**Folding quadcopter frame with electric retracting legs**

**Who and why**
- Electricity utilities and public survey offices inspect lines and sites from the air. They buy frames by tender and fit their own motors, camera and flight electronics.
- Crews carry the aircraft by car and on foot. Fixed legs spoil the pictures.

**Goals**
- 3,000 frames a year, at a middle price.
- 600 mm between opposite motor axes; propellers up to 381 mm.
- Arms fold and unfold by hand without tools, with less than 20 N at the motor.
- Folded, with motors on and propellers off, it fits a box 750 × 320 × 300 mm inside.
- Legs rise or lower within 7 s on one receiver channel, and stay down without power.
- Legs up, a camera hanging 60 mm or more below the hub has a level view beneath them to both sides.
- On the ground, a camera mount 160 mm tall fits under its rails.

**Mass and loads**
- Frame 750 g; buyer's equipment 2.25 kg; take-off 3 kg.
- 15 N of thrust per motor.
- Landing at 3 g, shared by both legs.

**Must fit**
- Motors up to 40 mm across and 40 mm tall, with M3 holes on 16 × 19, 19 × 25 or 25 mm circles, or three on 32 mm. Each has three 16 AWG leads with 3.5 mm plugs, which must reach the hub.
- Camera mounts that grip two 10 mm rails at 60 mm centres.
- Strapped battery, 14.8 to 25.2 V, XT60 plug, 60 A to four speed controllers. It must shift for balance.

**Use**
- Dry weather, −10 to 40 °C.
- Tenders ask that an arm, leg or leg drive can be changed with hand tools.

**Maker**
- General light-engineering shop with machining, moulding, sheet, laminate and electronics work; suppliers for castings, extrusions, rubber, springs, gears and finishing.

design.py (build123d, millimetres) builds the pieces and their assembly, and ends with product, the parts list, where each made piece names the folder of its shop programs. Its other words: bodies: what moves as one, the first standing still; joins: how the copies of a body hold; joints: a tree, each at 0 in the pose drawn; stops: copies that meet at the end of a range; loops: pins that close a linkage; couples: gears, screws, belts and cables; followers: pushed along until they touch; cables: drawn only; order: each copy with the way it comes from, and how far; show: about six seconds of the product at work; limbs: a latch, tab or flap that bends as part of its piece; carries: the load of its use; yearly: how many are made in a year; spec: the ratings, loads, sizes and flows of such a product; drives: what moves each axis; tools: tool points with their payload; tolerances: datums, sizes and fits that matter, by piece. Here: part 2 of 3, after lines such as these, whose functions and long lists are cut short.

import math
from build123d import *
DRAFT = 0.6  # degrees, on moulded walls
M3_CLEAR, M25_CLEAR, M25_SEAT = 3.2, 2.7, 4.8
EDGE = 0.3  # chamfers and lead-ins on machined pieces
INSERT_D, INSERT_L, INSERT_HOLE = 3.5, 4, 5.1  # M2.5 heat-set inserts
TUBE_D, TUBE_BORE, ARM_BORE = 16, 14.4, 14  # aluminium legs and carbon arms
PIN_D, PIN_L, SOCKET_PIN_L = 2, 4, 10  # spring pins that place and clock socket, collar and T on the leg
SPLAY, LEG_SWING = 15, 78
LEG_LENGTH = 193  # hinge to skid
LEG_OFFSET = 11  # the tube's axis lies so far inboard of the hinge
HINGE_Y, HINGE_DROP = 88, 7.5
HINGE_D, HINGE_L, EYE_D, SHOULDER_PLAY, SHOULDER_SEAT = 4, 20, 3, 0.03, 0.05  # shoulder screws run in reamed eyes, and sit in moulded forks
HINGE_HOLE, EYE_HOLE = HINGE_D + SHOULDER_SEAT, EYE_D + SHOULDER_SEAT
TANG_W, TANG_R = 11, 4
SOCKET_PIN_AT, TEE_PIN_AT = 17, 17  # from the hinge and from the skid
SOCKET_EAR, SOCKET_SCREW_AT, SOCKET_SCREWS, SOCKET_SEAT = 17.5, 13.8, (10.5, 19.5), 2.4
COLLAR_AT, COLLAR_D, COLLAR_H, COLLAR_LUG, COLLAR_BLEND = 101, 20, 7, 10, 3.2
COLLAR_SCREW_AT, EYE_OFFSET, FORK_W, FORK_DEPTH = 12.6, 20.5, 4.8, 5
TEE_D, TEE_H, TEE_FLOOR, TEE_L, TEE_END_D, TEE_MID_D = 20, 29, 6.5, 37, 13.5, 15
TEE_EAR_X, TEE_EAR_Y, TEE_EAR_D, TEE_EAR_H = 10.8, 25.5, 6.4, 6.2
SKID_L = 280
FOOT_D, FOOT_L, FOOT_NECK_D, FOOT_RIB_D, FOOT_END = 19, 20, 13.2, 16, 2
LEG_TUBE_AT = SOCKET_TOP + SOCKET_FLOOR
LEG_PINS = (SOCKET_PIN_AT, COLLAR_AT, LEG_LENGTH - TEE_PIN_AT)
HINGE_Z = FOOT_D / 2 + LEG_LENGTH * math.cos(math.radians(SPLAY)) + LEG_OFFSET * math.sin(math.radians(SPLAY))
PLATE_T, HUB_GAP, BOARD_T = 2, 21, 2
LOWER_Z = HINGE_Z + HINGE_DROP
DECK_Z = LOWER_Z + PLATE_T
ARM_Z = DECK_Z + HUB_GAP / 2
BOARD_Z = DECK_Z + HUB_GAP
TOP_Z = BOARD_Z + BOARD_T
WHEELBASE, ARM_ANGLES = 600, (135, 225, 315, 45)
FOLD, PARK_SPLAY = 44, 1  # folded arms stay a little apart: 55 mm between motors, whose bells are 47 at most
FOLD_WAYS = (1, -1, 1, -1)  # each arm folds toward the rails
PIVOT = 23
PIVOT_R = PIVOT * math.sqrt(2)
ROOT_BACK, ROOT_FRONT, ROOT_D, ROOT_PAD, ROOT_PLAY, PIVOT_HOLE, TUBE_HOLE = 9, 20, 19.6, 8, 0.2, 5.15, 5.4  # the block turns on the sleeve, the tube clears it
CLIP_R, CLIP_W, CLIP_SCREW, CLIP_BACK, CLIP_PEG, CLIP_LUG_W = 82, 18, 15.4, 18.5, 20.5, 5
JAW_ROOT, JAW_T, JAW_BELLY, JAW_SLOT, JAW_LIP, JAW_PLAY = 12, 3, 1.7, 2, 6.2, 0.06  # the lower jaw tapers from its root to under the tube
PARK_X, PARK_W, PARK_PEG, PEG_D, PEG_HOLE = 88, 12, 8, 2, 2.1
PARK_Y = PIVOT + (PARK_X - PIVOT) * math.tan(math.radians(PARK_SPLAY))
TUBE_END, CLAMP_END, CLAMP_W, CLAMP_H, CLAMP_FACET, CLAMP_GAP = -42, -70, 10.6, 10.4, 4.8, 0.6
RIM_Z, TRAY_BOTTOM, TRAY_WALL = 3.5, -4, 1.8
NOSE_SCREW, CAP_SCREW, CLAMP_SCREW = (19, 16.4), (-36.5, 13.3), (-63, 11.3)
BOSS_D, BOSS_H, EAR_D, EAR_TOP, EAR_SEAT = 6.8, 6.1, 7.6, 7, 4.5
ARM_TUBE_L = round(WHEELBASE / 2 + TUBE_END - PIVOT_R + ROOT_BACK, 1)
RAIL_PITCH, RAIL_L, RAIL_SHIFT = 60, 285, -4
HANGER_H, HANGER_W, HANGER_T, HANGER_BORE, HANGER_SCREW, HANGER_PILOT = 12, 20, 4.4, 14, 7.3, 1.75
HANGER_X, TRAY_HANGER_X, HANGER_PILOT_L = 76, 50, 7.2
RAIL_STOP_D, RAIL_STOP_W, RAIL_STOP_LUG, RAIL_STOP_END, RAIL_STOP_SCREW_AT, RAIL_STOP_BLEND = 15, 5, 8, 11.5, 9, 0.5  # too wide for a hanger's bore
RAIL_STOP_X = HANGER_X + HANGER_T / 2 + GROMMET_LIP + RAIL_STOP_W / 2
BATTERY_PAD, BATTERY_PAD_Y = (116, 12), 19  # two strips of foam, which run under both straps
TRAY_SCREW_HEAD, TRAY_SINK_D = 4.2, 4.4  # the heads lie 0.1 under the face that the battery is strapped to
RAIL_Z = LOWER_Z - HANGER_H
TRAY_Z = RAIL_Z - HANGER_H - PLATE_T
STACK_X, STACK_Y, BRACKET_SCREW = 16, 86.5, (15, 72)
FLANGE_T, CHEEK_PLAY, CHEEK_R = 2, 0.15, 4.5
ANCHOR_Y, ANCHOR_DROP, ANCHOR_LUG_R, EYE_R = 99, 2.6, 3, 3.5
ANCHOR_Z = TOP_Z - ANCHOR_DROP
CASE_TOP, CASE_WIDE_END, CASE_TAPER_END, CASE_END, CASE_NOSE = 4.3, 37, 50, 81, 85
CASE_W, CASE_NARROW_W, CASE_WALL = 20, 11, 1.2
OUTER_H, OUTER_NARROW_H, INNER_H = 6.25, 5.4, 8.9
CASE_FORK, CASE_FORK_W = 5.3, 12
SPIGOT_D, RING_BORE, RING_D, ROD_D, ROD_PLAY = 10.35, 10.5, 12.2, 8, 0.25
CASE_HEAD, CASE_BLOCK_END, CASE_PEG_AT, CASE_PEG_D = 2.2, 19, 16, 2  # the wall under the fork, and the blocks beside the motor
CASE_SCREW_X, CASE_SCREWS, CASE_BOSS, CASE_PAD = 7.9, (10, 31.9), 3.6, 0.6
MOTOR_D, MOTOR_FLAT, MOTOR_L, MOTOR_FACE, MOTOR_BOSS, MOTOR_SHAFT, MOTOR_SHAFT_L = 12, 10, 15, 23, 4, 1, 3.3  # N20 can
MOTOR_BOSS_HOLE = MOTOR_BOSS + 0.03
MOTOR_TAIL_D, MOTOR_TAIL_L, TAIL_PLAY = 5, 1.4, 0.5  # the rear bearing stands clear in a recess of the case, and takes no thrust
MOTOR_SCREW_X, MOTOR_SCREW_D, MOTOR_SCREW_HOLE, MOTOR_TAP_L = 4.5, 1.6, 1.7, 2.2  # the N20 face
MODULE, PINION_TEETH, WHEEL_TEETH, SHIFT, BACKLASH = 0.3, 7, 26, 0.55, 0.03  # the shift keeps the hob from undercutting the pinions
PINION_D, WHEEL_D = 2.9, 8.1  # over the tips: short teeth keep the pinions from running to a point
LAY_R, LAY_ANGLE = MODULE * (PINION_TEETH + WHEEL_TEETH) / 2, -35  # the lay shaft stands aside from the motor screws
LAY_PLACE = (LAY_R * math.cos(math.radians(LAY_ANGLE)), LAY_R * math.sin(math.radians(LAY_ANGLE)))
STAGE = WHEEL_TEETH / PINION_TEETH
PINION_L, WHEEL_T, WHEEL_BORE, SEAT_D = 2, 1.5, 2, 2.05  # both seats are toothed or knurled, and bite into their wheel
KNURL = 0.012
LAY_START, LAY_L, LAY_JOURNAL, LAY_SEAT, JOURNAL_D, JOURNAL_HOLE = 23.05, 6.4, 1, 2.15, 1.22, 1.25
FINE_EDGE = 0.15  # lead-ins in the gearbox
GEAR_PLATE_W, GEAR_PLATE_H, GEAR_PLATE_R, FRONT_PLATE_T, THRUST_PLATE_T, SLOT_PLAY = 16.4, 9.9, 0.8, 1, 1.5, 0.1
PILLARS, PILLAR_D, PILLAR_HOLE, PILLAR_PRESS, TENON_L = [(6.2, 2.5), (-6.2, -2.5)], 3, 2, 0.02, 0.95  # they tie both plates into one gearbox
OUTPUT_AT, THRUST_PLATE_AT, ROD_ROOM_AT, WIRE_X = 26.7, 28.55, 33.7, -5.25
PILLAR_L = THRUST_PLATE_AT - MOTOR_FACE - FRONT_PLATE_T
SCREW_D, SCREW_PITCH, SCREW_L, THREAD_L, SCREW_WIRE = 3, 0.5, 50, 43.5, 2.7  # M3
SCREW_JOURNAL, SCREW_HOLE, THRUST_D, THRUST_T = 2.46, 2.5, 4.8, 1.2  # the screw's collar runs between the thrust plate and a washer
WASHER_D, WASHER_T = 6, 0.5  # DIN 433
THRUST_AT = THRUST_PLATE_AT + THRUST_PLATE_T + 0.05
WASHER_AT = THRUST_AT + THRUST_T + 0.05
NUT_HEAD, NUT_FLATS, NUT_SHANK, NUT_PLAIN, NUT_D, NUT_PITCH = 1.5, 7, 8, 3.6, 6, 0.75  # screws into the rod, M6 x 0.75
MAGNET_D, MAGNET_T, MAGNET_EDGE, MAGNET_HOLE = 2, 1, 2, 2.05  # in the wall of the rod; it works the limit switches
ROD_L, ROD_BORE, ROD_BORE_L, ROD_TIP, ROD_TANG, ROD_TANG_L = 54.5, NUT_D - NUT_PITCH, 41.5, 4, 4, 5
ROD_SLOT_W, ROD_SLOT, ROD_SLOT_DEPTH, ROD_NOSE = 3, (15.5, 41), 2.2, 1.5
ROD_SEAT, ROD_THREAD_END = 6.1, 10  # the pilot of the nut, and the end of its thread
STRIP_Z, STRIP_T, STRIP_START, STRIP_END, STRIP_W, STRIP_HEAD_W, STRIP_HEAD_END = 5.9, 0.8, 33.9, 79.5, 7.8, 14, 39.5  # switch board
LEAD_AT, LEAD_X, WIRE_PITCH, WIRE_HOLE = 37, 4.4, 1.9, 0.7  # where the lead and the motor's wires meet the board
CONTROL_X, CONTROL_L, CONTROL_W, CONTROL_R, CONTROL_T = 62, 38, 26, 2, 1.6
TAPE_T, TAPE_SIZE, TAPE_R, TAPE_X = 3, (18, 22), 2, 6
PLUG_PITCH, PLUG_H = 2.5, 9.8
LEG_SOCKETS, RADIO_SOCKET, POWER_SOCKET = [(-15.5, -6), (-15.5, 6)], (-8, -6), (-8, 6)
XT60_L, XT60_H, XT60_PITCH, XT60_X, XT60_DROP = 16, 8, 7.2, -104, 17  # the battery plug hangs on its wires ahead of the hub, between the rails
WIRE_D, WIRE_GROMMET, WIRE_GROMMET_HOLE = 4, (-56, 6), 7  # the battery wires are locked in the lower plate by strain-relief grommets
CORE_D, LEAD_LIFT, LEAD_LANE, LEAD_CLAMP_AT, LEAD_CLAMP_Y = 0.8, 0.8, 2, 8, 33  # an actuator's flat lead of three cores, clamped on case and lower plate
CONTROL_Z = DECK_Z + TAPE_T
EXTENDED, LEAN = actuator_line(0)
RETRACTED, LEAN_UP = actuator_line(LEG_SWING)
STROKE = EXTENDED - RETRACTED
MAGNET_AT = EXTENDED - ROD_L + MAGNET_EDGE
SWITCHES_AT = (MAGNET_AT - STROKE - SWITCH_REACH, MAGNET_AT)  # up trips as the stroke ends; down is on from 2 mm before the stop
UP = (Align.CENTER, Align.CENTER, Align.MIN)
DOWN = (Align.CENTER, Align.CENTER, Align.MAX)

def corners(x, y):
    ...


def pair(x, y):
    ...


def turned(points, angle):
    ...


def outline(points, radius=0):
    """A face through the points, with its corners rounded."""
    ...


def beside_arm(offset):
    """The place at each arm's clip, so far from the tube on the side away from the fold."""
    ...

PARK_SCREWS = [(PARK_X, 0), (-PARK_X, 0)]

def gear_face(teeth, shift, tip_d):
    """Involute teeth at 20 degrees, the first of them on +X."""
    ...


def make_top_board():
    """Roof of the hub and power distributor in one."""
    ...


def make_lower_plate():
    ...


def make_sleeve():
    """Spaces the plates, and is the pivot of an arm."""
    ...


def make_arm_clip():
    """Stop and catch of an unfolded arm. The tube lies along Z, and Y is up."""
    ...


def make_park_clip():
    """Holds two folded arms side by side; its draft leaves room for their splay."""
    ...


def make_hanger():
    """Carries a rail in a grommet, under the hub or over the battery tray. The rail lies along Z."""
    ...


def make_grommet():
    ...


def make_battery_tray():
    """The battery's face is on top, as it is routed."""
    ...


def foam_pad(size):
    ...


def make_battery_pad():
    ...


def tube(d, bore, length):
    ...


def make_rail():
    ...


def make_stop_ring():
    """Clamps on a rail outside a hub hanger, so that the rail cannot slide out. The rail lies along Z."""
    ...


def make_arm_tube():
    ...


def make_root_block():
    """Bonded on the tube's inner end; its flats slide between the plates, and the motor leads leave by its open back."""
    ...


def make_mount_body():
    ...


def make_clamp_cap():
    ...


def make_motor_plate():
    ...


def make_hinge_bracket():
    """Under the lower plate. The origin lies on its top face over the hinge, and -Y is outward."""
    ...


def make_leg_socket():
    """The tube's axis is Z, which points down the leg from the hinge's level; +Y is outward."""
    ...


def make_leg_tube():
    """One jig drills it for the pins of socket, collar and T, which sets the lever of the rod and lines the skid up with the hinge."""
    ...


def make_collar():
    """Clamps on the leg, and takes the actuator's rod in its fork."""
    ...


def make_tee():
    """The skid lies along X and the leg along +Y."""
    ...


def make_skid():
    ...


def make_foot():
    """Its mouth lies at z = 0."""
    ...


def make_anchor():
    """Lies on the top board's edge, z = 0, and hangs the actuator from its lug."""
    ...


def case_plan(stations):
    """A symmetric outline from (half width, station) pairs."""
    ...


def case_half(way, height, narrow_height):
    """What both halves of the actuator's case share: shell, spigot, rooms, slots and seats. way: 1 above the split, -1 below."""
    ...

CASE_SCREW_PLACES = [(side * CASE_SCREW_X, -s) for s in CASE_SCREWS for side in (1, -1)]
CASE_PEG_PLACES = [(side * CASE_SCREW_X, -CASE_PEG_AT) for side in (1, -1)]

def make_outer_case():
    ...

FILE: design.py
def make_inner_case():
    floor = CASE_WALL - INNER_H
    with BuildPart() as case:
        add(case_half(-1, INNER_H, INNER_H))
        # the fork: two whole eyes, on gussets that run down to the floor
        with BuildPart(mode=Mode.PRIVATE) as fork:
            with BuildSketch(Plane.YZ):
                Circle(EYE_R)
                add(outline([(0, 0), (-CASE_TOP - 0.5, 0), (-CASE_TOP - 0.5, floor), (-CASE_TOP, floor), turned([(EYE_R, 0)], -45)[0]]))
            extrude(amount=CASE_FORK_W / 2, both=True)
            with BuildSketch(Plane.XZ):
                inside, outside, lean = CASE_FORK / 2, CASE_FORK_W / 2, INNER_H * math.tan(math.radians(DRAFT))
                add(outline([(inside + lean, -INNER_H), (inside, 0), (inside + lean, INNER_H), (outside - lean, INNER_H), (outside, 0), (outside - lean, -INNER_H)]))
                mirror(about=Plane.YZ)
            extrude(amount=2 * CASE_TOP, both=True, mode=Mode.INTERSECT)
            Cylinder(EYE_HOLE / 2, CASE_W, rotation=(0, 90, 0), mode=Mode.SUBTRACT)
        add(fork.part)
        # pads under the screw heads, and a pocket that evens the wall under the thrust plate and washer
        with Locations(*[(*place, floor) for place in CASE_SCREW_PLACES]):
            Cone(CASE_BOSS / 2 - 0.1, CASE_BOSS / 2, CASE_WALL + CASE_PAD, align=DOWN)
        with BuildSketch(Plane.XY.offset(-INNER_H)) as pocket:
            with Locations((1, -THRUST_AT)):
                RectangleRounded(8.2, 4.6, 1)
        extrude(pocket.sketch, 2.3, taper=2 * DRAFT, mode=Mode.SUBTRACT)
        # saddles under the motor, and seats under the switch board at both switches
        with BuildSketch(Plane.XY.offset(floor)) as saddles:
            with Locations((0, 3 - MOTOR_FACE), (0, MOTOR_L - 3 - MOTOR_FACE)):
                Rectangle(6, CASE_WALL)
        extrude(saddles.sketch, -floor - MOTOR_FLAT / 2 - 0.1, taper=DRAFT)
        with BuildSketch(Plane.XY.offset(floor)) as seats:
            with Locations(*[(0, -s) for s in SWITCHES_AT]):
                Rectangle(4, 3)
        extrude(seats.sketch, -floor - STRIP_Z - STRIP_T, taper=DRAFT)
        # a notch in the thrust plate's ledge, in which the lay shaft's pinion runs clear
        with BuildSketch() as notch:
            with Locations((LAY_PLACE[0], -(OUTPUT_AT + THRUST_PLATE_AT) / 2)):
                Rectangle(PINION_D, THRUST_PLATE_AT - OUTPUT_AT + 1)
        extrude(notch.sketch, -GEAR_PLATE_H / 2 - SLOT_PLAY, taper=DRAFT, mode=Mode.SUBTRACT)
        # a way for the motor's wires through the ribs, and one for the lead
        with BuildSketch() as way:
            with Locations((WIRE_X, -(OUTPUT_AT + ROD_ROOM_AT) / 2)):
                Rectangle(1.5, ROD_ROOM_AT - OUTPUT_AT + 2)
        extrude(way.sketch, floor, taper=DRAFT, mode=Mode.SUBTRACT)
        with BuildSketch(Plane.XY.offset(floor)) as slot:
            with Locations((LEAD_X, -LEAD_AT)):
                SlotOverall(6.2, 2.6, rotation=90)
        extrude(slot.sketch, -CASE_WALL, taper=DRAFT, mode=Mode.SUBTRACT)
        with Locations(*CASE_SCREW_PLACES):
            Cone(1.05, 0.95, INNER_H + CASE_PAD, align=DOWN, mode=Mode.SUBTRACT)
        with Locations(*CASE_PEG_PLACES):
            Cylinder(CASE_PEG_D / 2 + 0.06, 2, align=DOWN, mode=Mode.SUBTRACT)
    return case.part


def make_nose_ring():
    """Bonded over the two half spigots of the case."""
    with BuildPart() as ring:
        Cylinder(RING_D / 2, CASE_NOSE - CASE_END, align=UP)
        Hole(RING_BORE / 2)
        rims = ring.edges().filter_by(GeomType.CIRCLE).group_by(Axis.Z)
        chamfer([*rims[0], rims[1].sort_by(SortBy.RADIUS)[-1]], EDGE)
    return ring.part


def make_motor_pinion():
    """Pressed on until the tool bottoms on the end of the motor's shaft."""
    with BuildPart() as gear:
        extrude(gear_face(PINION_TEETH, SHIFT, PINION_D), PINION_L)
        with Locations(Plane.YX):
            CounterSinkHole(MOTOR_SHAFT / 2, MOTOR_SHAFT / 2 + FINE_EDGE, counter_sink_angle=90)
    return gear.part


def make_lay_shaft():
    """The second pinion, cut on its shaft; its teeth are turned down to a splined seat for the lay wheel."""
    with BuildPart() as shaft:
        with BuildSketch(Plane.XY.offset(LAY_JOURNAL)):
            add(gear_face(PINION_TEETH, SHIFT, PINION_D))
        extrude(amount=LAY_L - 2 * LAY_JOURNAL)
        with BuildSketch():
            Circle(SEAT_D)
            Circle(SEAT_D / 2, mode=Mode.SUBTRACT)
        extrude(amount=LAY_JOURNAL + LAY_SEAT, mode=Mode.SUBTRACT)
        Cylinder(JOURNAL_D / 2, LAY_L, align=UP)
        ends = shaft.edges().filter_by(GeomType.CIRCLE).sort_by(Axis.Z)
        chamfer([ends[0], ends[-1]], FINE_EDGE)
    return shaft.part


def make_gear_wheel():
    """One sits on the lay shaft and one on the lead screw."""
    with BuildPart() as gear:
        extrude(gear_face(WHEEL_TEETH, -SHIFT, WHEEL_D), WHEEL_T)
        with Locations((0, 0, WHEEL_T)):
            CounterSinkHole(WHEEL_BORE / 2, WHEEL_BORE / 2 + FINE_EDGE, counter_sink_angle=90)
    return gear.part


MOTOR_SCREWS = [(MOTOR_SCREW_X, 0), (-MOTOR_SCREW_X, 0)]


def gear_plate(thickness, hole):
    """Holds the lay shaft at its centre distance, whatever the moulded case does."""
    with BuildPart() as plate:
        with BuildSketch():
            RectangleRounded(GEAR_PLATE_W, GEAR_PLATE_H, GEAR_PLATE_R)
        extrude(amount=thickness)
        Hole(hole / 2)
        with Locations(LAY_PLACE):
            Hole(JOURNAL_HOLE / 2)
        with Locations(*PILLARS):
            Hole(PILLAR_HOLE / 2)
    return plate.part


def make_front_plate():
    with BuildPart() as plate:
        add(gear_plate(FRONT_PLATE_T, MOTOR_BOSS_HOLE))
        with Locations(*MOTOR_SCREWS):
            Hole(MOTOR_SCREW_HOLE / 2)
    return plate.part


def make_pillar():
    """Its tenons are pressed into both gear plates, up to their shoulders."""
    with BuildPart() as pillar:
        with Locations((0, 0, -TENON_L)):
            Cylinder((PILLAR_HOLE + PILLAR_PRESS) / 2, PILLAR_L + 2 * TENON_L, align=UP)
        chamfer(pillar.edges().filter_by(GeomType.CIRCLE), FINE_EDGE)
        Cylinder(PILLAR_D / 2, PILLAR_L, align=UP)
    return pillar.part


def make_thrust_plate():
    return gear_plate(THRUST_PLATE_T, SCREW_HOLE)


def screw_profile(thread_d):
    """(radius, z) along the lead screw: knurled seat, journal, thrust collar, neck and thread."""
    seat, journal, collar, neck, major = SEAT_D / 2, SCREW_JOURNAL / 2, THRUST_D / 2, SCREW_WIRE / 2, thread_d / 2
    start, end, run_out = THRUST_AT - OUTPUT_AT, THRUST_AT - OUTPUT_AT + THRUST_T, SCREW_L - THREAD_L
    return [(0, 0), (seat - 0.15, 0), (seat, 0.25), (seat, WHEEL_T), (journal, WHEEL_T), (journal, start), (collar - 0.2, start), (collar, start + 0.2), (collar, end - 0.2),
            (collar - 0.2, end), (neck, end), (neck, run_out - 0.15), (major, run_out), (major, SCREW_L - EDGE), (SCREW_D / 2 - EDGE, SCREW_L), (0, SCREW_L)]


def make_lead_screw():
    with BuildPart() as lead_screw:
        with BuildSketch(Plane.XZ):
            add(outline(screw_profile(SCREW_D)))
        revolve(axis=Axis.Z)
    return lead_screw.part


def make_drive_nut():
    """Its flange takes the push of the rod, and its outer thread the pull."""
    with BuildPart() as nut:
        Cylinder(ROD_D / 2, NUT_HEAD, align=UP)
        Cylinder(NUT_D / 2, NUT_HEAD + NUT_SHANK, align=UP)
        rims = nut.edges().filter_by(GeomType.CIRCLE).sort_by(Axis.Z)
        chamfer([rims[0], rims[-1]], EDGE)
        Box(NUT_FLATS, 2 * ROD_D, 2 * (NUT_HEAD + NUT_SHANK) + 1, mode=Mode.INTERSECT)
        Hole(SCREW_D / 2)
    return nut.part


def make_rod():
    with BuildPart() as rod:
        Cylinder(ROD_D / 2, ROD_L + ROD_TIP, align=UP)
        chamfer(rod.edges().filter_by(GeomType.CIRCLE).sort_by(Axis.Z)[-1], ROD_NOSE)
        with BuildSketch(Plane.XZ):
            point = ROD_BORE / 2 / math.tan(math.radians(59))
            add(outline([(0, 0), (ROD_SEAT / 2 + EDGE, 0), (ROD_SEAT / 2, EDGE), (ROD_SEAT / 2, NUT_PLAIN), (NUT_D / 2, NUT_PLAIN), (NUT_D / 2, ROD_THREAD_END),
                         (ROD_BORE / 2, ROD_THREAD_END), (ROD_BORE / 2, ROD_BORE_L), (0, ROD_BORE_L + point)]))
        revolve(axis=Axis.Z, mode=Mode.SUBTRACT)
        with Locations(*[(side * (ROD_TANG + ROD_D) / 2, 0, ROD_L - ROD_TANG_L) for side in (1, -1)]):
            Box(ROD_D, 2 * ROD_D, 2 * ROD_D, align=UP, mode=Mode.SUBTRACT)
        with Locations((0, 0, MAGNET_EDGE)):
            Cylinder(MAGNET_HOLE / 2, ROD_D, rotation=(90, 0, 0), align=UP, mode=Mode.SUBTRACT)
        with BuildSketch(Plane.ZX.offset(ROD_D / 2 - ROD_SLOT_DEPTH)):
            with Locations((sum(ROD_SLOT) / 2, 0)):
                SlotCenterToCenter(ROD_SLOT[1] - ROD_SLOT[0], ROD_SLOT_W)
        extrude(amount=ROD_D, mode=Mode.SUBTRACT)
        with Locations((0, 0, ROD_L)):
            Cylinder(EYE_D / 2, ROD_D, rotation=(0, 90, 0), mode=Mode.SUBTRACT)
    return rod.part


def strip_face():
    head, strip = STRIP_HEAD_W / 2, STRIP_W / 2
    return case_plan([(head, STRIP_START), (head, STRIP_HEAD_END), (strip, STRIP_HEAD_END + 9), (strip, STRIP_END)])


LEAD_PADS = [(LEAD_X, -LEAD_AT + k * WIRE_PITCH) for k in (1, 0, -1)]
MOTOR_PADS = [(WIRE_X, -LEAD_AT + k * WIRE_PITCH) for k in (1, 0)]


def make_switch_board():
    """Two Hall switches, the motor driver and its controller, all on the face toward the rod."""
    with BuildPart() as board:
        extrude(strip_face(), STRIP_T)
        with Locations(*LEAD_PADS, *MOTOR_PADS):
            Hole(WIRE_HOLE / 2)
    return board.part


def make_gear_controller():
    """Takes one receiver channel, and feeds both actuators from its own 5 V regulator."""
    with BuildPart() as board:
        with BuildSketch():
            RectangleRounded(CONTROL_L, CONTROL_W, CONTROL_R)
        extrude(amount=CONTROL_T)
    return board.part


def make_tape_pad():
    return foam_pad(TAPE_SIZE)


# ---------------------------------------------------------------- bought parts

def screw(d, length, head_d, head_h, crown, key=0):
    with BuildPart() as part:
        Cylinder(head_d / 2, head_h, align=UP)
        fillet(part.edges().sort_by(Axis.Z)[-1], crown)
        Cylinder(d / 2, length, align=DOWN)
        chamfer(part.edges().sort_by(Axis.Z)[0], 0.12 * d)
        with BuildSketch(Plane.XY.offset(head_h)):
            if key:
                RegularPolygon(key / 2, 6, major_radius=False)
            else:
                Rectangle(d, d / 4)
                Rectangle(d / 4, d)
        extrude(amount=-0.55 * head_h, mode=Mode.SUBTRACT)
    return part.part


def cap_screw(d, length):
    return screw(d, length, *{2.5: (4.5, 2.5, 0.25, 2), 3: (5.5, 3, 0.3, 2.5)}[d])


def button_screw(d, length):
    return screw(d, length, *{2.5: (4.7, 1.4, 1.2, 1.5), 3: (5.7, 1.65, 1.4, 2)}[d])


def tapping_screw(d, length):
    return screw(d, length, 1.9 * d, 0.83 * d, 0.35 * d)


SHOULDER_SCREWS = {EYE_D: (5, 2, 2, 2, 0.4, 4), HINGE_D: (7, 3, 2.5, 3, 0.5, 7)}  # by shoulder: head diameter and height, key, thread, pitch and length


def shoulder_screw(d, length):
    head_d, head_h, key, thread_d, _, thread_l = SHOULDER_SCREWS[d]
    with BuildPart() as part:
        Cylinder((d - SHOULDER_PLAY) / 2, length, align=DOWN)
        chamfer(part.edges().sort_by(Axis.Z)[0], FINE_EDGE)
        add(screw(thread_d, length + thread_l, head_d, head_h, 0.3, key))
    return part.part


def sunk_screw(d, length):
    with BuildPart() as part:
        Cylinder(d / 2, length, align=DOWN)
        chamfer(part.edges().sort_by(Axis.Z)[0], 0.12 * d)
        Cone(d / 2, TRAY_SCREW_HEAD / 2, (TRAY_SCREW_HEAD - d) / 2, align=DOWN)
        with BuildSketch():
            Rectangle(d, d / 4)
            Rectangle(d / 4, d)
        extrude(amount=-0.35 * d, mode=Mode.SUBTRACT)
    return part.part


def lock_nut(d):
    flats, body, height = {2: (4, 1.6, 2.2), 2.5: (5, 2, 2.75), 3: (5.5, 2.4, 4)}[d]
    with BuildPart() as nut:
        with BuildSketch():
            RegularPolygon(flats / 2, 6, major_radius=False)
        extrude(amount=body)
        Cylinder(0.47 * flats, height, align=UP)
        Hole(d / 2)
    return nut.part


def make_insert():
    with BuildPart() as insert:
        Cylinder(INSERT_D / 2, INSERT_L, align=DOWN)
        Hole(2.5 / 2)
    return insert.part


def spring_pin(length):
    with BuildPart() as pin:
        Cylinder(PIN_D / 2, length, align=DOWN)
        chamfer(pin.edges().filter_by(GeomType.CIRCLE), 0.15)
        Hole(PIN_D / 2 - 0.35)
    return pin.part


def make_magnet():
    with BuildPart() as magnet:
        Cylinder(MAGNET_D / 2, MAGNET_T, align=UP)
        chamfer(magnet.edges().filter_by(GeomType.CIRCLE), 0.15)
    return magnet.part


def make_motor_can():
    """Its front face lies at z = 0."""
    with BuildPart() as can:
        with BuildSketch():
            Circle(MOTOR_D / 2)
            Rectangle(MOTOR_D, MOTOR_FLAT, mode=Mode.INTERSECT)
        extrude(amount=-MOTOR_L)
        Cylinder(MOTOR_BOSS / 2, 0.8, align=UP)
        Cylinder(MOTOR_TAIL_D / 2, MOTOR_L + MOTOR_TAIL_L, align=DOWN)
        with Locations((4, 0, -MOTOR_L), (-4, 0, -MOTOR_L)):
            Box(0.3, 1.5, 1.1, align=DOWN)  # terminals
        with Locations(*MOTOR_SCREWS):
            Hole(MOTOR_SCREW_D / 2, MOTOR_TAP_L)
        with Locations((0, 0, -MOTOR_L)):
            Cylinder(MOTOR_SHAFT / 2 + 0.02, 2 * MOTOR_L, align=UP, mode=Mode.SUBTRACT)
    return can.part


def make_motor_shaft():
    """Its knurled end bites into the pinion."""
    with BuildPart() as shaft:
        with Locations((0, 0, MOTOR_SHAFT_L)):
            Cylinder(MOTOR_SHAFT / 2, MOTOR_L + MOTOR_SHAFT_L - 0.05, align=DOWN)
            Cylinder((MOTOR_SHAFT + KNURL) / 2, PINION_L, align=DOWN)
    return shaft.part


def make_lead_clamp():
    """A stick-on saddle that grips a lead, which runs along Y."""
    with BuildPart() as clamp:
        Box(6, 5, 0.3, align=UP)
        Box(4.2, 4, 1.9, align=UP)
        with Locations((0, 0, LEAD_LIFT)):
            Box(3 * CORE_D, 5, CORE_D, mode=Mode.SUBTRACT)
    return clamp.part


def make_wire_grommet():
    """Its two halves are squeezed onto the wire as it snaps into the plate."""
    with BuildPart() as grommet:
        Cylinder(WIRE_GROMMET_HOLE / 2, PLATE_T, align=UP)
        with Locations((0, 0, PLATE_T)):
            Cylinder(WIRE_GROMMET_HOLE / 2 + 1.5, 2, align=UP)
        Cone(WIRE_GROMMET_HOLE / 2 - 0.4, WIRE_GROMMET_HOLE / 2 + 0.4, 2, align=DOWN)
        Hole(WIRE_D / 2)
    return grommet.part


def make_battery_plug():
    """An XT60 plug lying on its side, with its mouth toward +X and its solder cups at x = 0. Minus is the contact at its bevelled edge, -Y."""
    with BuildPart() as plug:
        with BuildSketch(Plane.YZ) as shell:
            add(outline([(8, 0), (8, XT60_H), (-5.5, XT60_H), (-8, XT60_H - 2.5), (-8, 2.5), (-5.5, 0)], 0.6))
        extrude(amount=XT60_L)
        with BuildSketch(Plane.YZ.offset(XT60_L)):
            add(outline([(7.1, 0.9), (7.1, XT60_H - 0.9), (-5.1, XT60_H - 0.9), (-7.1, XT60_H - 2.9), (-7.1, 2.9), (-5.1, 0.9)]))
            with Locations((XT60_PITCH / 2, XT60_H / 2), (-XT60_PITCH / 2, XT60_H / 2)):
                Circle(1.75, mode=Mode.SUBTRACT)
        extrude(amount=-XT60_L / 2, mode=Mode.SUBTRACT)
    return plug.part


def make_header(pins):
    """A JST XH header, with the slot that keys its plug toward -X; the pins stand along Y, and pin 1, ground, at -Y."""
    length = (pins - 1) * PLUG_PITCH + 4.9
    with BuildPart() as header:
        Box(5.75, length, 7, align=UP)
        with Locations((0, 0, 2)):
            Box(4.1, length - 1.7, 7, align=UP, mode=Mode.SUBTRACT)
            Box(3, 1.5, 7, align=(Align.MAX, Align.CENTER, Align.MIN), mode=Mode.SUBTRACT)
    return header.part


def make_plug(pins):
    length = (pins - 1) * PLUG_PITCH + 3.2
    with BuildPart() as plug:
        with Locations((0, 0, 2)):
            Box(4.14, length, PLUG_H - 2, align=UP)
            Box(2.7, 1.2, 4.5, align=(Align.MAX, Align.CENTER, Align.MIN))
        with Locations((0, 0, PLUG_H)):
            Box(4.1, length + 1.6, 1, align=DOWN)
    return plug.part


# ---------------------------------------------------------------- places

FLIP, TO_X, TO_MINUS_X, UPRIGHT = Rot(180, 0, 0), Rot(0, 90, 0), Rot(0, -90, 0), Rot(90, 0, 0)
ARMS = [Rot(0, 0, angle) * Pos(PIVOT_R, 0, ARM_Z) for angle in ARM_ANGLES]
MOUNTS = [arm * Pos(ARM_TUBE_L - ROOT_BACK - TUBE_END, 0, 0) for arm in ARMS]
CLIPS = [arm * Pos(CLIP_R - PIVOT_R, 0, 0) * Rot(0, 0, -90 * way) * UPRIGHT for arm, way in zip(ARMS, FOLD_WAYS)]
SIDES = [Rot(0, 0, 0), Rot(0, 0, 180)]  # left, right
PARK_CLIPS = [side * Pos(PARK_X, 0, ARM_Z) * Rot(0, 0, 90) * UPRIGHT for side in SIDES]  # rear, front
LEGS = [side * Pos(0, -HINGE_Y, HINGE_Z) * Rot(90 - SPLAY, 0, 0) for side in SIDES]
LEG_TUBES = [leg * Pos(0, 0, -LEG_OFFSET) * UPRIGHT for leg in LEGS]
TEES = [leg * Pos(0, -LEG_LENGTH, -LEG_OFFSET) for leg in LEGS]
ACTUATORS = [side * Pos(0, -ANCHOR_Y, ANCHOR_Z) * Rot(90 - LEAN, 0, 0) for side in SIDES]
HANGERS = [Pos(x, y, RAIL_Z) * Rot(0, 0, 90) * UPRIGHT for x, y in corners(HANGER_X, RAIL_PITCH / 2)]
HANGERS += [Pos(x, y, RAIL_Z) * FLIP * Rot(0, 0, 90) * UPRIGHT for x, y in corners(TRAY_HANGER_X, RAIL_PITCH / 2)]
RAIL_STOPS = [side * Pos(x, RAIL_PITCH / 2, RAIL_Z) * TO_X for side in SIDES for x in (RAIL_STOP_X, -RAIL_STOP_X)]  # lugs outward, screw heads down
CONTROL_TOP = Pos(CONTROL_X, 0, CONTROL_Z + CONTROL_T)
CLIP_SCREWS = [*beside_arm(CLIP_SCREW), *PARK_SCREWS]


def station(s, place=(0, 0), turn=0):
    """In both actuators: a place on a shaft, with Z down the rod."""
    return [actuator * Pos(0, -s, 0) * UPRIGHT * Pos(*place) * Rot(0, 0, turn) for actuator in ACTUATORS]


def on_mounts(place, z):
    return [mount * Pos(x, y, z) for mount in MOUNTS for x, y in pair(*place)]


if __name__ == "__main__":
    sleeve, arm_clip, park_clip, hanger, grommet, rail = make_sleeve(), make_arm_clip(), make_park_clip(), make_hanger(), make_grommet(), make_rail()
    arm_tube, root_block, mount_body, clamp_cap, motor_plate = make_arm_tube(), make_root_block(), make_mount_body(), make_clamp_cap(), make_motor_plate()
    bracket, socket, leg_tube, collar, tee, skid, foot = make_hinge_bracket(), make_leg_socket(), make_leg_tube(), make_collar(), make_tee(), make_skid(), make_foot()
    anchor, outer_case, inner_case, nose_ring, rod, drive_nut = make_anchor(), make_outer_case(), make_inner_case(), make_nose_ring(), make_rod(), make_drive_nut()
    pinion, lay_shaft, wheel, lead_screw = make_motor_pinion(), make_lay_shaft(), make_gear_wheel(), make_lead_screw()
    switch_board, magnet, can, shaft, insert = make_switch_board(), make_magnet(), make_motor_can(), make_motor_shaft(), make_insert()
    front_plate, thrust_plate, pillar, washer = make_front_plate(), make_thrust_plate(), make_pillar(), tube(WASHER_D, M3_CLEAR, WASHER_T)
    battery_pad, wire_grommet, stop_ring = make_battery_pad(), make_wire_grommet(), make_stop_ring()
    header, plug, lead_clamp = make_header(3), make_plug(3), make_lead_clamp()
    m3_long, m3_short, m25_long, m3_nut, m25_nut = button_screw(3, 30), button_screw(3, 10), button_screw(2.5, 30), lock_nut(3), lock_nut(2.5)
    m25x6, m25x8, m25x10 = (cap_screw(2.5, length) for length in (6, 8, 10))
    hinge_screw, anchor_screw, eye_screw, m2_nut = shoulder_screw(HINGE_D, HINGE_L), shoulder_screw(EYE_D, CASE_FORK_W), shoulder_screw(EYE_D, COLLAR_LUG), lock_nut(2)
    case_screw, hanger_screw, tee_screw = tapping_screw(1.7, 14), tapping_screw(2.2, 8), tapping_screw(2.5, 12)
    tray_screw, motor_screw, leg_pin, socket_pin = sunk_screw(2.2, 8), screw(MOTOR_SCREW_D, 2.5, 2.4, 0.5, 0.3), spring_pin(PIN_L), spring_pin(SOCKET_PIN_L)
    sunk = (TRAY_SINK_D - TRAY_SCREW_HEAD) / 2
    wheel_turn = LAY_ANGLE + 180 / WHEEL_TEETH

    assembly = Compound(children=[
        Pos(0, 0, LOWER_Z) * make_lower_plate(),  # Lower plate-1
        Pos(0, 0, BOARD_Z) * make_top_board(),  # Top board-1
        *[Pos(x, y, DECK_Z) * sleeve for x, y in [*corners(PIVOT, PIVOT), *corners(STACK_X, STACK_Y)]],  # Sleeve
        *[place * arm_clip for place in CLIPS[:2]],  # Red arm clip
        *[place * arm_clip for place in CLIPS[2:]],  # Black arm clip
        *[place * park_clip for place in PARK_CLIPS],  # Park clip
        *[Pos(x, y, TOP_Z) * m3_long for x, y in corners(PIVOT, PIVOT)],  # Pivot screw
        *[Pos(x, y, LOWER_Z) * FLIP * m3_nut for x, y in corners(PIVOT, PIVOT)],  # Pivot nut
        *[Pos(x, y, TOP_Z) * m25_long for x, y in CLIP_SCREWS],  # Clip screw
        *[Pos(x, y, LOWER_Z) * FLIP * m25_nut for x, y in CLIP_SCREWS],  # Clip nut

        *[place * hanger for place in HANGERS],  # Hanger
        *[place * grommet for place in HANGERS],  # Grommet
        *[place * Pos(side * HANGER_SCREW, HANGER_H + PLATE_T, 0) * Rot(-90, 0, 0) * hanger_screw for place in HANGERS[:4] for side in (1, -1)],  # Hanger screw
        *[place * Pos(side * HANGER_SCREW, HANGER_H + PLATE_T - sunk, 0) * Rot(-90, 0, 0) * tray_screw for place in HANGERS[4:] for side in (1, -1)],  # Tray screw
        *[Pos(RAIL_SHIFT - RAIL_L / 2, y, RAIL_Z) * TO_X * rail for _, y in pair(0, RAIL_PITCH / 2)],  # Rail
        *[place * stop_ring for place in RAIL_STOPS],  # Stop ring
        *[place * Pos(RAIL_STOP_LUG / 2, RAIL_STOP_SCREW_AT, 0) * TO_X * m25x8 for place in RAIL_STOPS],  # Stop screw
        Pos(0, 0, TRAY_Z + PLATE_T) * FLIP * make_battery_tray(),  # Battery tray-1
        Pos(XT60_X, 0, LOWER_Z - XT60_DROP + XT60_H / 2) * Rot(0, 180, 0) * make_battery_plug(),  # Battery plug-1
        *[Pos(x, y, TRAY_Z - TAPE_T) * battery_pad for x, y in pair(0, BATTERY_PAD_Y)],  # Battery pad
        *[Pos(x, y, LOWER_Z) * wire_grommet for x, y in pair(*WIRE_GROMMET)],  # Wire grommet

        Pos(CONTROL_X + TAPE_X, 0, DECK_Z) * make_tape_pad(),  # Tape pad-1
        Pos(CONTROL_X, 0, CONTROL_Z) * make_gear_controller(),  # Gear controller-1
        *[CONTROL_TOP * Pos(x, y) * header for x, y in LEG_SOCKETS],  # Leg header
        *[CONTROL_TOP * Pos(x, y) * plug for x, y in LEG_SOCKETS],  # Leg plug
        CONTROL_TOP * Pos(*POWER_SOCKET) * make_header(2),  # Power header-1
        CONTROL_TOP * Pos(*POWER_SOCKET) * make_plug(2),  # Power plug-1

        *[arm * Pos(-ROOT_BACK, 0, 0) * TO_X * arm_tube for arm in ARMS],  # Arm tube
        *[arm * root_block for arm in ARMS[:2]],  # Red root block
        *[arm * root_block for arm in ARMS[2:]],  # Black root block
        *[mount * mount_body for mount in MOUNTS[:2]],  # Red mount body
        *[mount * mount_body for mount in MOUNTS[2:]],  # Black mount body
        *[mount * clamp_cap for mount in MOUNTS[:2]],  # Red clamp cap
        *[mount * clamp_cap for mount in MOUNTS[2:]],  # Black clamp cap
        *[mount * Pos(0, 0, RIM_Z) * motor_plate for mount in MOUNTS],  # Motor plate
        *[place * insert for place in [*on_mounts(NOSE_SCREW, RIM_Z), *on_mounts(CAP_SCREW, 0), *on_mounts(CLAMP_SCREW, 0)]],  # Insert
        *[place * m25x6 for place in on_mounts(NOSE_SCREW, RIM_Z + PLATE_T)],  # Nose screw
        *[place * m25x10 for place in on_mounts(CAP_SCREW, RIM_Z + PLATE_T)],  # Cap screw
        *[place * m25x8 for place in on_mounts(CLAMP_SCREW, EAR_SEAT)],  # Clamp screw

        *[side * Pos(0, -HINGE_Y, LOWER_Z) * bracket for side in SIDES],  # Hinge bracket
        *[side * Pos(0, -ANCHOR_Y, TOP_Z) * anchor for side in SIDES],  # Anchor
        *[Pos(x, y, LOWER_Z - FLANGE_T) * FLIP * m3_long for x, y in corners(STACK_X, STACK_Y)],  # Stack screw
        *[Pos(x, y, DECK_Z) * m3_short for x, y in corners(*BRACKET_SCREW)],  # Bracket screw
        *[Pos(x, y, LOWER_Z - FLANGE_T) * FLIP * Rot(0, 0, 30) * m3_nut for x, y in corners(*BRACKET_SCREW)],  # Bracket nut
        *[leg * Pos(HINGE_L / 2, 0, 0) * TO_X * hinge_screw for leg in LEGS],  # Hinge screw
        *[leg * Pos(-HINGE_L / 2, 0, 0) * TO_MINUS_X * m3_nut for leg in LEGS],  # Hinge nut

        *[place * socket for place in LEG_TUBES],  # Leg socket
        *[place * Pos(SOCKET_SEAT, -SOCKET_SCREW_AT, z) * TO_X * m25x6 for place in LEG_TUBES for z in SOCKET_SCREWS],  # Socket screw
        *[place * Pos(0, 0, LEG_TUBE_AT) * leg_tube for place in LEG_TUBES],  # Leg tube
        *[place * Pos(0, 0, COLLAR_AT) * collar for place in LEG_TUBES],  # Collar
        *[place * Pos(COLLAR_LUG / 2, COLLAR_SCREW_AT, COLLAR_AT) * TO_X * m25x10 for place in LEG_TUBES],  # Collar screw
        *[place * Pos(COLLAR_LUG / 2, EYE_OFFSET, COLLAR_AT) * TO_X * eye_screw for place in LEG_TUBES],  # Eye screw
        *[place * Pos(-COLLAR_LUG / 2, EYE_OFFSET, COLLAR_AT) * TO_MINUS_X * m2_nut for place in LEG_TUBES],  # Eye nut
        *[place * tee for place in TEES],  # Tee
        *[place * Pos(side * TEE_EAR_X, TEE_EAR_Y, -TEE_EAR_H) * FLIP * tee_screw for place in TEES for side in (1, -1)],  # Tee screw
        *[place * Pos(0, LEG_OFFSET + TANG_R, SOCKET_PIN_AT) * Rot(-90, 0, 0) * socket_pin for place in LEG_TUBES],  # Socket pin
        *[place * Pos(0, -d / 2, s) * UPRIGHT * leg_pin for place in LEG_TUBES for s, d in zip(LEG_PINS[1:], (COLLAR_D, TEE_D))],  # Leg pin
        *[place * Pos(-SKID_L / 2, 0, 0) * TO_X * skid for place in TEES],  # Skid
        *[place * way * Pos(0, 0, SKID_L / 2 + FOOT_END - FOOT_L) * foot for place in TEES for way in (TO_X, TO_MINUS_X)],  # Foot

        *[place * outer_case for place in ACTUATORS],  # Outer case
        *[place * inner_case for place in ACTUATORS],  # Inner case
        *[place * Pos(x, y, -INNER_H - CASE_PAD) * FLIP * case_screw for place in ACTUATORS for x, y in CASE_SCREW_PLACES],  # Case screw
        *[place * nose_ring for place in station(CASE_END)],  # Nose ring
        *[place * Pos(CASE_FORK_W / 2, 0, 0) * TO_X * anchor_screw for place in ACTUATORS],  # Anchor screw
        *[place * Pos(-CASE_FORK_W / 2, 0, 0) * TO_MINUS_X * m2_nut for place in ACTUATORS],  # Anchor nut
        *[place * can for place in station(MOTOR_FACE)],  # Motor can

        *[place * shaft for place in station(MOTOR_FACE)],  # Motor shaft
        *[place * pinion for place in station(MOTOR_FACE + MOTOR_SHAFT_L - PINION_L, turn=LAY_ANGLE)],  # Motor pinion
        *[place * lay_shaft for place in station(LAY_START, LAY_PLACE, LAY_ANGLE + 180)],  # Lay shaft
        *[place * wheel for place in station(LAY_START + LAY_JOURNAL + LAY_SEAT - WHEEL_T, LAY_PLACE, wheel_turn)],  # Lay wheel
        *[place * wheel for place in station(OUTPUT_AT, turn=wheel_turn)],  # Output wheel
        *[place * front_plate for place in station(MOTOR_FACE)],  # Front plate
        *[place * thrust_plate for place in station(THRUST_PLATE_AT)],  # Thrust plate
        *[place * Pos(x, y) * pillar for place in station(MOTOR_FACE + FRONT_PLATE_T) for x, y in PILLARS],  # Pillar
        *[place * Pos(x, y) * motor_screw for place in station(MOTOR_FACE + FRONT_PLATE_T) for x, y in MOTOR_SCREWS],  # Motor screw
        *[place * washer for place in station(WASHER_AT)],  # Thrust washer
        *[place * lead_screw for place in station(OUTPUT_AT)],  # Lead screw
        *[place * drive_nut for place in station(EXTENDED - ROD_L - NUT_HEAD)],  # Drive nut
        *[place * Pos(0, -MAGNET_AT, -NUT_D / 2 - MAGNET_T) * magnet for place in ACTUATORS],  # Magnet
        *[place * rod for place in station(EXTENDED - ROD_L)],  # Rod
        *[place * Pos(0, 0, -STRIP_Z - STRIP_T) * switch_board for place in ACTUATORS],  # Switch board
        *[place * Pos(LEAD_LANE, -LEAD_CLAMP_AT, -INNER_H) * FLIP * lead_clamp for place in ACTUATORS],  # Lead clamp
        *[side * Pos(LEAD_LANE, -LEAD_CLAMP_Y, DECK_Z) * lead_clamp for side in SIDES],  # Deck clamp
    ])


# ---------------------------------------------------------------- product

def at(place, x=0, y=0, z=0):
    return [round(v, 3) for v in (place * Pos(x, y, z)).position]


def way(place, x=0, y=0, z=0):
    return [round(v, 6) for v in (place * Pos(x, y, z)).position - place.position]


def copies(name, *numbers):
    return [f"{name}-{n}" for n in numbers]


def each(name, count):
    return copies(name, *range(1, count + 1))


def of(name, k, count=1):
    """The copies of a piece that belong to the k-th arm or leg, which has count of them."""
    return copies(name, *range(k * count + 1, (k + 1) * count + 1))


def one(name, k):
    return f"{name}-{k + 1}"


def coloured(name, k):
    return f"{'Red' if k < 2 else 'Black'} {name}-{k % 2 + 1}"


def made(name, material, finish, **more):
    return {name: {"folder": name.lower().removeprefix("red ").removeprefix("black ").replace(" ", "_"), "material": material, "finish": finish, **more}}


def red_and_black(name, material, **more):
    return made(f"Red {name}", material, RED, **more) | made(f"Black {name}", material, BLACK, **more)


def bought(names, size, **more):
    return {name: {"bought": size, **more} for name in names.split(", ")}


def thread(d, pitch, start, end, male=False):
    return {"male": male, "d": d, "pitch": pitch, "from": start, "to": end}


def put(names, direction=None, travel=20):
    step = {"put": [names] if isinstance(names, str) else names}
    return step | {"from": direction, "travel": travel} if direction else step


def shoulder(name, d, length):
    _, _, _, thread_d, pitch, thread_l = SHOULDER_SCREWS[d]
    return bought(name, f"socket shoulder screw {d} x {length}, M{thread_d}", material=STAINLESS, finish="stainless steel",
                  threads=[thread(thread_d, pitch, [0, 0, -length], [0, 0, -length - thread_l], True)])


CARBON_PLATE, LIGHT_LAMINATE, CARBON_TUBE = "FR4", "phenolic laminate", "carbon fibre"
NYLON, RUBBER = "PA6-GF30", "rubber EPDM"
ALUMINIUM, STRONG_ALUMINIUM, BRASS, SHEET_BRASS, STAINLESS = "aluminium 6061-T6", "aluminium 7075-T6", "brass C360", "brass C260", "stainless steel 304"
RED, BLACK, WEAVE, TUBE_BLACK, DARK_STEEL = "#e0262c plastic", "#232426 plastic", "#2b2c2f plastic", "#2b2c2f anodised", "blackened steel"
MOTOR = "DC motor N20 6 V 15000 rpm, stall 0.8 A and 2.4 mN m, knurled shaft"
ABOVE, BELOW = [0, 0, 1], [0, 0, -1]
ARM_NAMES = ["front right arm", "front left arm", "rear left arm", "rear right arm"]
SIDE_NAMES = ["left", "right"]
HEADERS, PLUGS = [*each("Leg header", 2), "Power header-1"], [*each("Leg plug", 2), "Power plug-1"]

pieces = {
    **made("Top board", "FR4", "#3b3c38 paint"),
    **made("Lower plate", CARBON_PLATE, WEAVE),
    **made("Battery tray", LIGHT_LAMINATE, WEAVE),
    **made("Motor plate", CARBON_PLATE, WEAVE),
    **made("Arm tube", CARBON_TUBE, WEAVE),
    **made("Leg tube", ALUMINIUM, TUBE_BLACK),
    **made("Skid", CARBON_TUBE, WEAVE),
    **made("Rail", LIGHT_LAMINATE, WEAVE),
    **made("Stop ring", ALUMINIUM, "#1e1e20 anodised"),
    **made("Sleeve", ALUMINIUM, "#1e1e20 anodised"),
    **red_and_black("arm clip", NYLON),
    **made("Park clip", NYLON, BLACK),
    **red_and_black("root block", NYLON),
    **red_and_black("mount body", NYLON),
    **red_and_black("clamp cap", NYLON),
    **made("Hanger", NYLON, BLACK),
    **made("Grommet", RUBBER, "black rubber"),
    **made("Foot", RUBBER, "#3c3e44 rubber"),
    **made("Tee", NYLON, "#303236 plastic"),
    **made("Hinge bracket", NYLON, BLACK),
    **made("Leg socket", ALUMINIUM, "#a81820 anodised aluminium"),
    **made("Collar", STRONG_ALUMINIUM, "#3a3b3f anodised aluminium"),
    **made("Anchor", STRONG_ALUMINIUM, "#f07820 anodised aluminium"),
    **made("Outer case", NYLON, BLACK),
    **made("Inner case", NYLON, BLACK),
    **made("Nose ring", ALUMINIUM, "#1e1e20 anodised"),
    **made("Rod", ALUMINIUM, "aluminium", threads=[thread(NUT_D, NUT_PITCH, [0, 0, NUT_PLAIN], [0, 0, ROD_THREAD_END])]),
    **made("Drive nut", BRASS, "brass", threads=[thread(SCREW_D, SCREW_PITCH, [0, 0, 0], [0, 0, NUT_HEAD + NUT_SHANK]),
                                                 thread(NUT_D, NUT_PITCH, [0, 0, NUT_HEAD + NUT_SHANK], [0, 0, NUT_HEAD + NUT_PLAIN], True)]),
    **made("Lead screw", STAINLESS, "stainless steel", threads=[thread(SCREW_D, SCREW_PITCH, [0, 0, SCREW_L], [0, 0, SCREW_L - THREAD_L], True)]),
    **made("Motor pinion", BRASS, "brass"),
    **made("Lay shaft", STAINLESS, "stainless steel"),
    **made("Lay wheel", BRASS, "brass", folder="gear_wheel"),
    **made("Output wheel", BRASS, "brass", folder="gear_wheel"),
    **made("Front plate", SHEET_BRASS, "brass"),
    **made("Thrust plate", SHEET_BRASS, "brass"),
    **made("Pillar", BRASS, "brass"),
    **made("Switch board", "FR4", "green paint"),
    **made("Gear controller", "FR4", "green paint"),
    **made("Tape pad", "foam", "grey foam"),
    **made("Battery pad", "foam", "black foam"),
    **bought("Motor can", MOTOR, material="steel", finish="zinc steel", grams=6.4, threads=[thread(MOTOR_SCREW_D, 0.35, [x, y, 0], [x, y, -MOTOR_TAP_L]) for x, y in MOTOR_SCREWS]),
    **bought("Motor shaft", MOTOR, material="steel", finish="steel", grams=0.1),
    **bought("Thrust washer", "washer DIN 433, 3.2 x 6 x 0.5", material=SHEET_BRASS, finish="brass", grams=0.09),
    **bought("Wire grommet", "snap-in strain-relief grommet for a 4 mm cable, 7 mm hole in 2 mm plate", material="PA6", finish=BLACK, grams=0.3),
    **bought("Magnet", f"MAGNET {MAGNET_D}x{MAGNET_T}"),
    **bought("Lead clamp, Deck clamp", "adhesive cable clamp for a flat lead 2.4 x 0.8", material="PA6", finish=BLACK, grams=0.04),
    **bought("Battery plug", "keyed battery plug XT60, male, 60 A", material="PA6", finish=BLACK, grams=3.5),
    **bought("Leg header", "header JST B3B-XH-A, 3 pins, 3 A", material="PA6", finish=BLACK, grams=0.4),
    **bought("Leg plug", "keyed plug JST XHP-3, 3 A", material="PA6", finish=BLACK, grams=0.35),
    **bought("Power header", "header JST B2B-XH-A, 2 pins, 3 A", material="PA6", finish=BLACK, grams=0.3),
    **bought("Power plug", "keyed plug JST XHP-2, 3 A", material="PA6", finish=BLACK, grams=0.25),
    **bought("Leg pin", f"coiled spring pin ISO 8750, {PIN_D} x {PIN_L}", material="spring steel", finish=DARK_STEEL, grams=0.06),
    **bought("Socket pin", f"coiled spring pin ISO 8750, {PIN_D} x {SOCKET_PIN_L}", material="spring steel", finish=DARK_STEEL, grams=0.15),
    **bought("Insert", "INSERT M2.5x4"),
    **bought("Pivot screw, Stack screw", "ISO7380 M3x30", finish="stainless steel"),
    **bought("Bracket screw", "ISO7380 M3x10", finish=DARK_STEEL),
    **bought("Clip screw", "ISO7380 M2.5x30", finish="stainless steel"),
    **shoulder("Hinge screw", HINGE_D, HINGE_L),
    **bought("Pivot nut, Bracket nut, Hinge nut", "ISO10511 M3"),
    **bought("Clip nut", "ISO10511 M2.5"),
    **bought("Anchor nut, Eye nut", "ISO10511 M2"),
    **bought("Nose screw, Socket screw", "ISO4762 M2.5x6", finish=DARK_STEEL),
    **bought("Clamp screw, Stop screw", "ISO4762 M2.5x8", finish=DARK_STEEL),
    **bought("Cap screw", "ISO4762 M2.5x10", finish=DARK_STEEL),
    **bought("Collar screw", "ISO4762 M2.5x10", finish="stainless steel"),
    **shoulder("Eye screw", EYE_D, COLLAR_LUG),
    **shoulder("Anchor screw", EYE_D, CASE_FORK_W),
    **bought("Motor screw", "precision pan-head screw JCIS 10-70, M1.6 x 2.5", material="steel", finish="zinc steel", threads=[thread(MOTOR_SCREW_D, 0.35, [0, 0, 0], [0, 0, -2.5], True)]),
    **bought("Tray screw", "countersunk thread-forming screw for plastics 2.2 x 8", material="steel", finish=DARK_STEEL, threads=[thread(2.2, -1, [0, 0, -1], [0, 0, -8], True)]),
    **bought("Case screw", "TAPPING 1.7x14", finish=DARK_STEEL),
    **bought("Hanger screw", "TAPPING 2.2x8", finish=DARK_STEEL),
    **bought("Tee screw", "TAPPING 2.5x12", finish=DARK_STEEL),
}

bodies = {"hub": ["Lower plate-1"]}
# Every pivot and clip screw has a locknut; the screws in tapped metal and inserts go in with medium threadlocker.
joins = [["Tape pad-1", "Lower plate-1", "glue"], ["Tape pad-1", "Gear controller-1", "glue"]]
joins += [[pad, "Battery tray-1", "glue"] for pad in each("Battery pad", 2)]
joins += [[clamp, "Lower plate-1", "glue"] for clamp in each("Deck clamp", 2)]
joins += [[grommet, "Lower plate-1", "snap"] for grommet in each("Wire grommet", 2)]
joins += [[header, "Gear controller-1", "solder"] for header in HEADERS]
joins += [[plug, header, "press"] for plug, header in zip(PLUGS, HEADERS)]
joins += [[one("Grommet", k), one("Rail", int(y < 0)), "press"] for k, (x, y) in enumerate(2 * corners(1, 1))]
joins += [[one("Stop ring", k), one("Rail", k // 2), "clamp"] for k in range(4)]
joints, stops, loops, couples, drives, limbs, followers, arm_groups, leg_groups, leg_steps = [], [], [], [], [], [], [], [], [], []

for k, (name, arm, mount) in enumerate(zip(ARM_NAMES, ARMS, MOUNTS)):
    tube_k, block, body, cap = one("Arm tube", k), coloured("root block", k), coloured("mount body", k), coloured("clamp cap", k)
    inserts = [insert for row in range(3) for insert in of("Insert", 4 * row + k, 2)]
    plate_screws = [*of("Nose screw", k, 2), *of("Cap screw", k, 2)]
    bodies[name] = [tube_k, block, body, cap, one("Motor plate", k), *inserts, *plate_screws, *of("Clamp screw", k, 2)]
    joins += [[block, tube_k, "glue"], *[[insert, body, "press"] for insert in inserts]]
    # With moist nylon and friction 0.2 the barb presses with 26 N, against the 11 N of an arm with its motor, and lets go at 57 N, or 10 N at the motor;
    # the park clip lets go at 8 N at the motor. The jaws are strained 0.3% as they sit, and 1.1% as the tube passes.
    joints.append({"name": name, "type": "hinge", "on": "hub", "moves": name, "at": at(arm), "axis": [0, 0, FOLD_WAYS[k]], "range": [0, FOLD], "holds_by": [coloured("arm clip", k), tube_k]})
    park = int(k < 2)
    for catch, clip, place, shift, side in (("catch", coloured("arm clip", k), CLIPS[k], 0, 1), ("park catch", one("Park clip", park), PARK_CLIPS[park], PARK_Y, FOLD_WAYS[k])):
        tip, root = (side * (x - shift) for x in (-JAW_LIP - 1, JAW_ROOT - JAW_SLOT / 2))
        box = [[min(tip, root), -HUB_GAP / 2, -CLIP_W], [max(tip, root), -5.5, CLIP_W]]
        limbs.append({"name": f"{name} {catch}", "of": clip, "box": box, "at": at(place, side * (JAW_ROOT - shift), -TUBE_D / 2), "axis": way(place, z=side), "range": [0, 3.9]})
        followers.append({"joint": f"{name} {catch}", "between": [f"{name} {catch}", tube_k], "toward": -1})
    arm_groups.append({"group": name, "steps": [
        put(body), put(inserts, ABOVE, 10), put(tube_k, ABOVE), put(cap, ABOVE), put(of("Clamp screw", k, 2), ABOVE),
        put(one("Motor plate", k), ABOVE), put(plate_screws, ABOVE), put(coloured("arm clip", k), way(arm, x=-1), 70), put(block, way(arm, x=-1), 35)]})

for k, (side, leg, actuator) in enumerate(zip(SIDE_NAMES, LEGS, ACTUATORS)):
    n = lambda piece: one(piece, k)
    leg_name, case, rod_name, screw_name, lay, rotor = (f"{side} {part}" for part in ("leg", "actuator", "rod", "screw", "lay shaft", "rotor"))
    across, back = way(leg, x=1), way(leg, x=-1)
    up_leg, down_leg, inboard = way(leg, y=1), way(leg, y=-1), way(leg, z=-1)
    up_rod, down_rod, outward, inward = way(actuator, y=1), way(actuator, y=-1), way(actuator, z=1), way(actuator, z=-1)
    pillars, pins, feet = of("Pillar", k, 2), of("Leg pin", k, 2), of("Foot", k, 2)
    bodies[leg_name] = [*map(n, ("Leg socket", "Leg tube", "Collar", "Collar screw", "Eye screw", "Eye nut", "Tee", "Skid", "Socket pin")), *of("Socket screw", k, 2), *of("Tee screw", k, 2), *pins, *feet]
    bodies[case] = [*map(n, ("Outer case", "Inner case", "Nose ring", "Anchor screw", "Anchor nut", "Motor can", "Front plate", "Thrust plate", "Thrust washer", "Switch board", "Lead clamp")), *of("Case screw", k, 4), *of("Motor screw", k, 2), *pillars]
    bodies[rod_name] = [*map(n, ("Rod", "Drive nut", "Magnet"))]
    bodies[screw_name] = [*map(n, ("Lead screw", "Output wheel"))]
    bodies[lay] = [n("Lay shaft"), n("Lay wheel")]
    bodies[rotor] = [n("Motor shaft"), n("Motor pinion")]
    joins += [
        *[[n(clamp), n("Leg tube"), "clamp"] for clamp in ("Leg socket", "Collar", "Tee")], [n("Tee"), n("Skid"), "glue"],
        *[[foot, n("Skid"), "press"] for foot in feet], *[[pillar, n(plate), "press"] for pillar in pillars for plate in ("Front plate", "Thrust plate")],
        *[[pin, n(piece), "press"] for pin, clamp in zip((n("Socket pin"), *pins), ("Leg socket", "Collar", "Tee")) for piece in (clamp, "Leg tube")],
        [n("Switch board"), n("Inner case"), "glue"], [n("Lead clamp"), n("Inner case"), "glue"],
        [n("Nose ring"), n("Outer case"), "glue"], [n("Nose ring"), n("Inner case"), "glue"],
        [n("Magnet"), n("Rod"), "glue"], [n("Drive nut"), n("Rod"), "glue"], [n("Motor pinion"), n("Motor shaft"), "press"],
        [n("Lay wheel"), n("Lay shaft"), "press"], [n("Output wheel"), n("Lead screw"), "press"]]
    joints += [
        {"name": leg_name, "type": "hinge", "on": "hub", "moves": leg_name, "at": at(leg), "axis": back, "range": [0, LEG_SWING], "lifted": True},
        {"name": case, "type": "hinge", "on": "hub", "moves": case, "at": at(actuator), "axis": back, "range": [0, LEAN_UP - LEAN]},
        {"name": rod_name, "type": "slide", "on": case, "moves": rod_name, "at": at(actuator, y=-CASE_NOSE), "axis": up_rod, "range": [0, STROKE]},
        {"name": screw_name, "type": "hinge", "on": case, "moves": screw_name, "at": at(actuator, y=-THRUST_AT), "axis": down_rod},
        {"name": lay, "type": "hinge", "on": case, "moves": lay, "at": at(actuator, LAY_PLACE[0], -OUTPUT_AT, LAY_PLACE[1]), "axis": down_rod},
        {"name": rotor, "type": "hinge", "on": case, "moves": rotor, "at": at(actuator, y=-MOTOR_FACE), "axis": down_rod}]
    stops.append({"joint": leg_name, "at": 0, "between": [n("Leg socket"), n("Hinge bracket")]})
    loops.append({"between": [rod_name, leg_name], "at": at(actuator, y=-EXTENDED), "axis": back})
    couples += [
        {"follows": screw_name, "drive": rod_name, "ratio": 360 / SCREW_PITCH, "between": [n("Lead screw"), n("Drive nut")]},
        {"follows": lay, "drive": screw_name, "ratio": -STAGE, "between": [n("Lay shaft"), n("Output wheel")]},
        {"follows": rotor, "drive": lay, "ratio": -STAGE, "between": [n("Motor pinion"), n("Lay wheel")]}]
    # At 5 V the motor stalls at 1.9 mN m; 13.8 : 1 and 76% give the screw 20 N mm. Thread and collar cost 0.7 N mm a newton (0.95 if the grease is poor),
    # so the rod stalls at 28 N (21 N), on a lever that grows from 16.4 mm (down) to 31 mm (up): 0.46 N m (0.34) at least. A stroke takes 5.5 s.
    # The rod presses the lowered leg on its stop with about 17 N, and the screw locks itself: all play is taken up the way that the aircraft's weight pushes.
    # That weight (3 kg) adds 35 N, a hard landing 105 N, and a hand that pulls the skid outward 410 N; a push inward goes into the stop.
    drives.append({"joint": leg_name, "by": [n("Motor can"), n("Motor shaft")], "rated": 0.3, "peak": 0.45, "speed": 14, "brake": False})
    leg_groups += [
        {"group": f"{side} T", "steps": [
            put(n("Tee")), put(n("Skid"), across, 170), put(n("Leg tube"), up_leg, 30), put(pins[1], inboard, 6), put(of("Tee screw", k, 2), inboard),
            put(feet[0], across, 25), put(feet[1], back, 25), put(n("Collar"), up_leg, 110), put(pins[0], inboard, 6), put(n("Collar screw"), across),
            put(n("Leg socket"), up_leg, 25), put(n("Socket pin"), way(leg, z=1), 12), put(of("Socket screw", k, 2), across)]},
        {"group": f"{side} push rod", "steps": [put(n("Rod")), put(n("Drive nut"), up_rod, 10), put(n("Magnet"), inward, 6)]},
        {"group": f"{side} spindle", "steps": [put(n("Lead screw")), put(n("Thrust plate"), up_rod, 8), put(n("Output wheel"), up_rod, 6)]},
        {"group": f"{side} cluster", "steps": [put(n("Lay shaft")), put(n("Lay wheel"), up_rod, 6)]},
        {"group": f"{side} gear train", "steps": [
            put(n("Front plate")), put(pillars, down_rod, 6), put([n("Motor can"), n("Motor shaft")], up_rod, 8), put(of("Motor screw", k, 2), down_rod, 6),
            put(n("Motor pinion"), down_rod, 6), put(f"@{side} cluster", down_rod, 8), put(f"@{side} spindle", down_rod, 8),
            put(n("Thrust washer"), down_rod, 50), put(f"@{side} push rod", down_rod, 10)]},
        {"group": f"{side} drive", "steps": [
            put(n("Inner case")), put(n("Switch board"), outward), put(f"@{side} gear train", outward),
            put(n("Outer case"), outward), put(of("Case screw", k, 4), inward), put(n("Nose ring"), down_rod, 60), put(n("Lead clamp"), inward, 6)]}]
    leg_steps += [
        put(f"@{side} T", down_leg, 40), put(n("Hinge screw"), across, 30), put(n("Hinge nut"), back, 10),
        put(f"@{side} drive", outward, 30), put(n("Anchor screw"), across), put(n("Anchor nut"), back, 10), put(n("Eye screw"), across), put(n("Eye nut"), back, 10)]
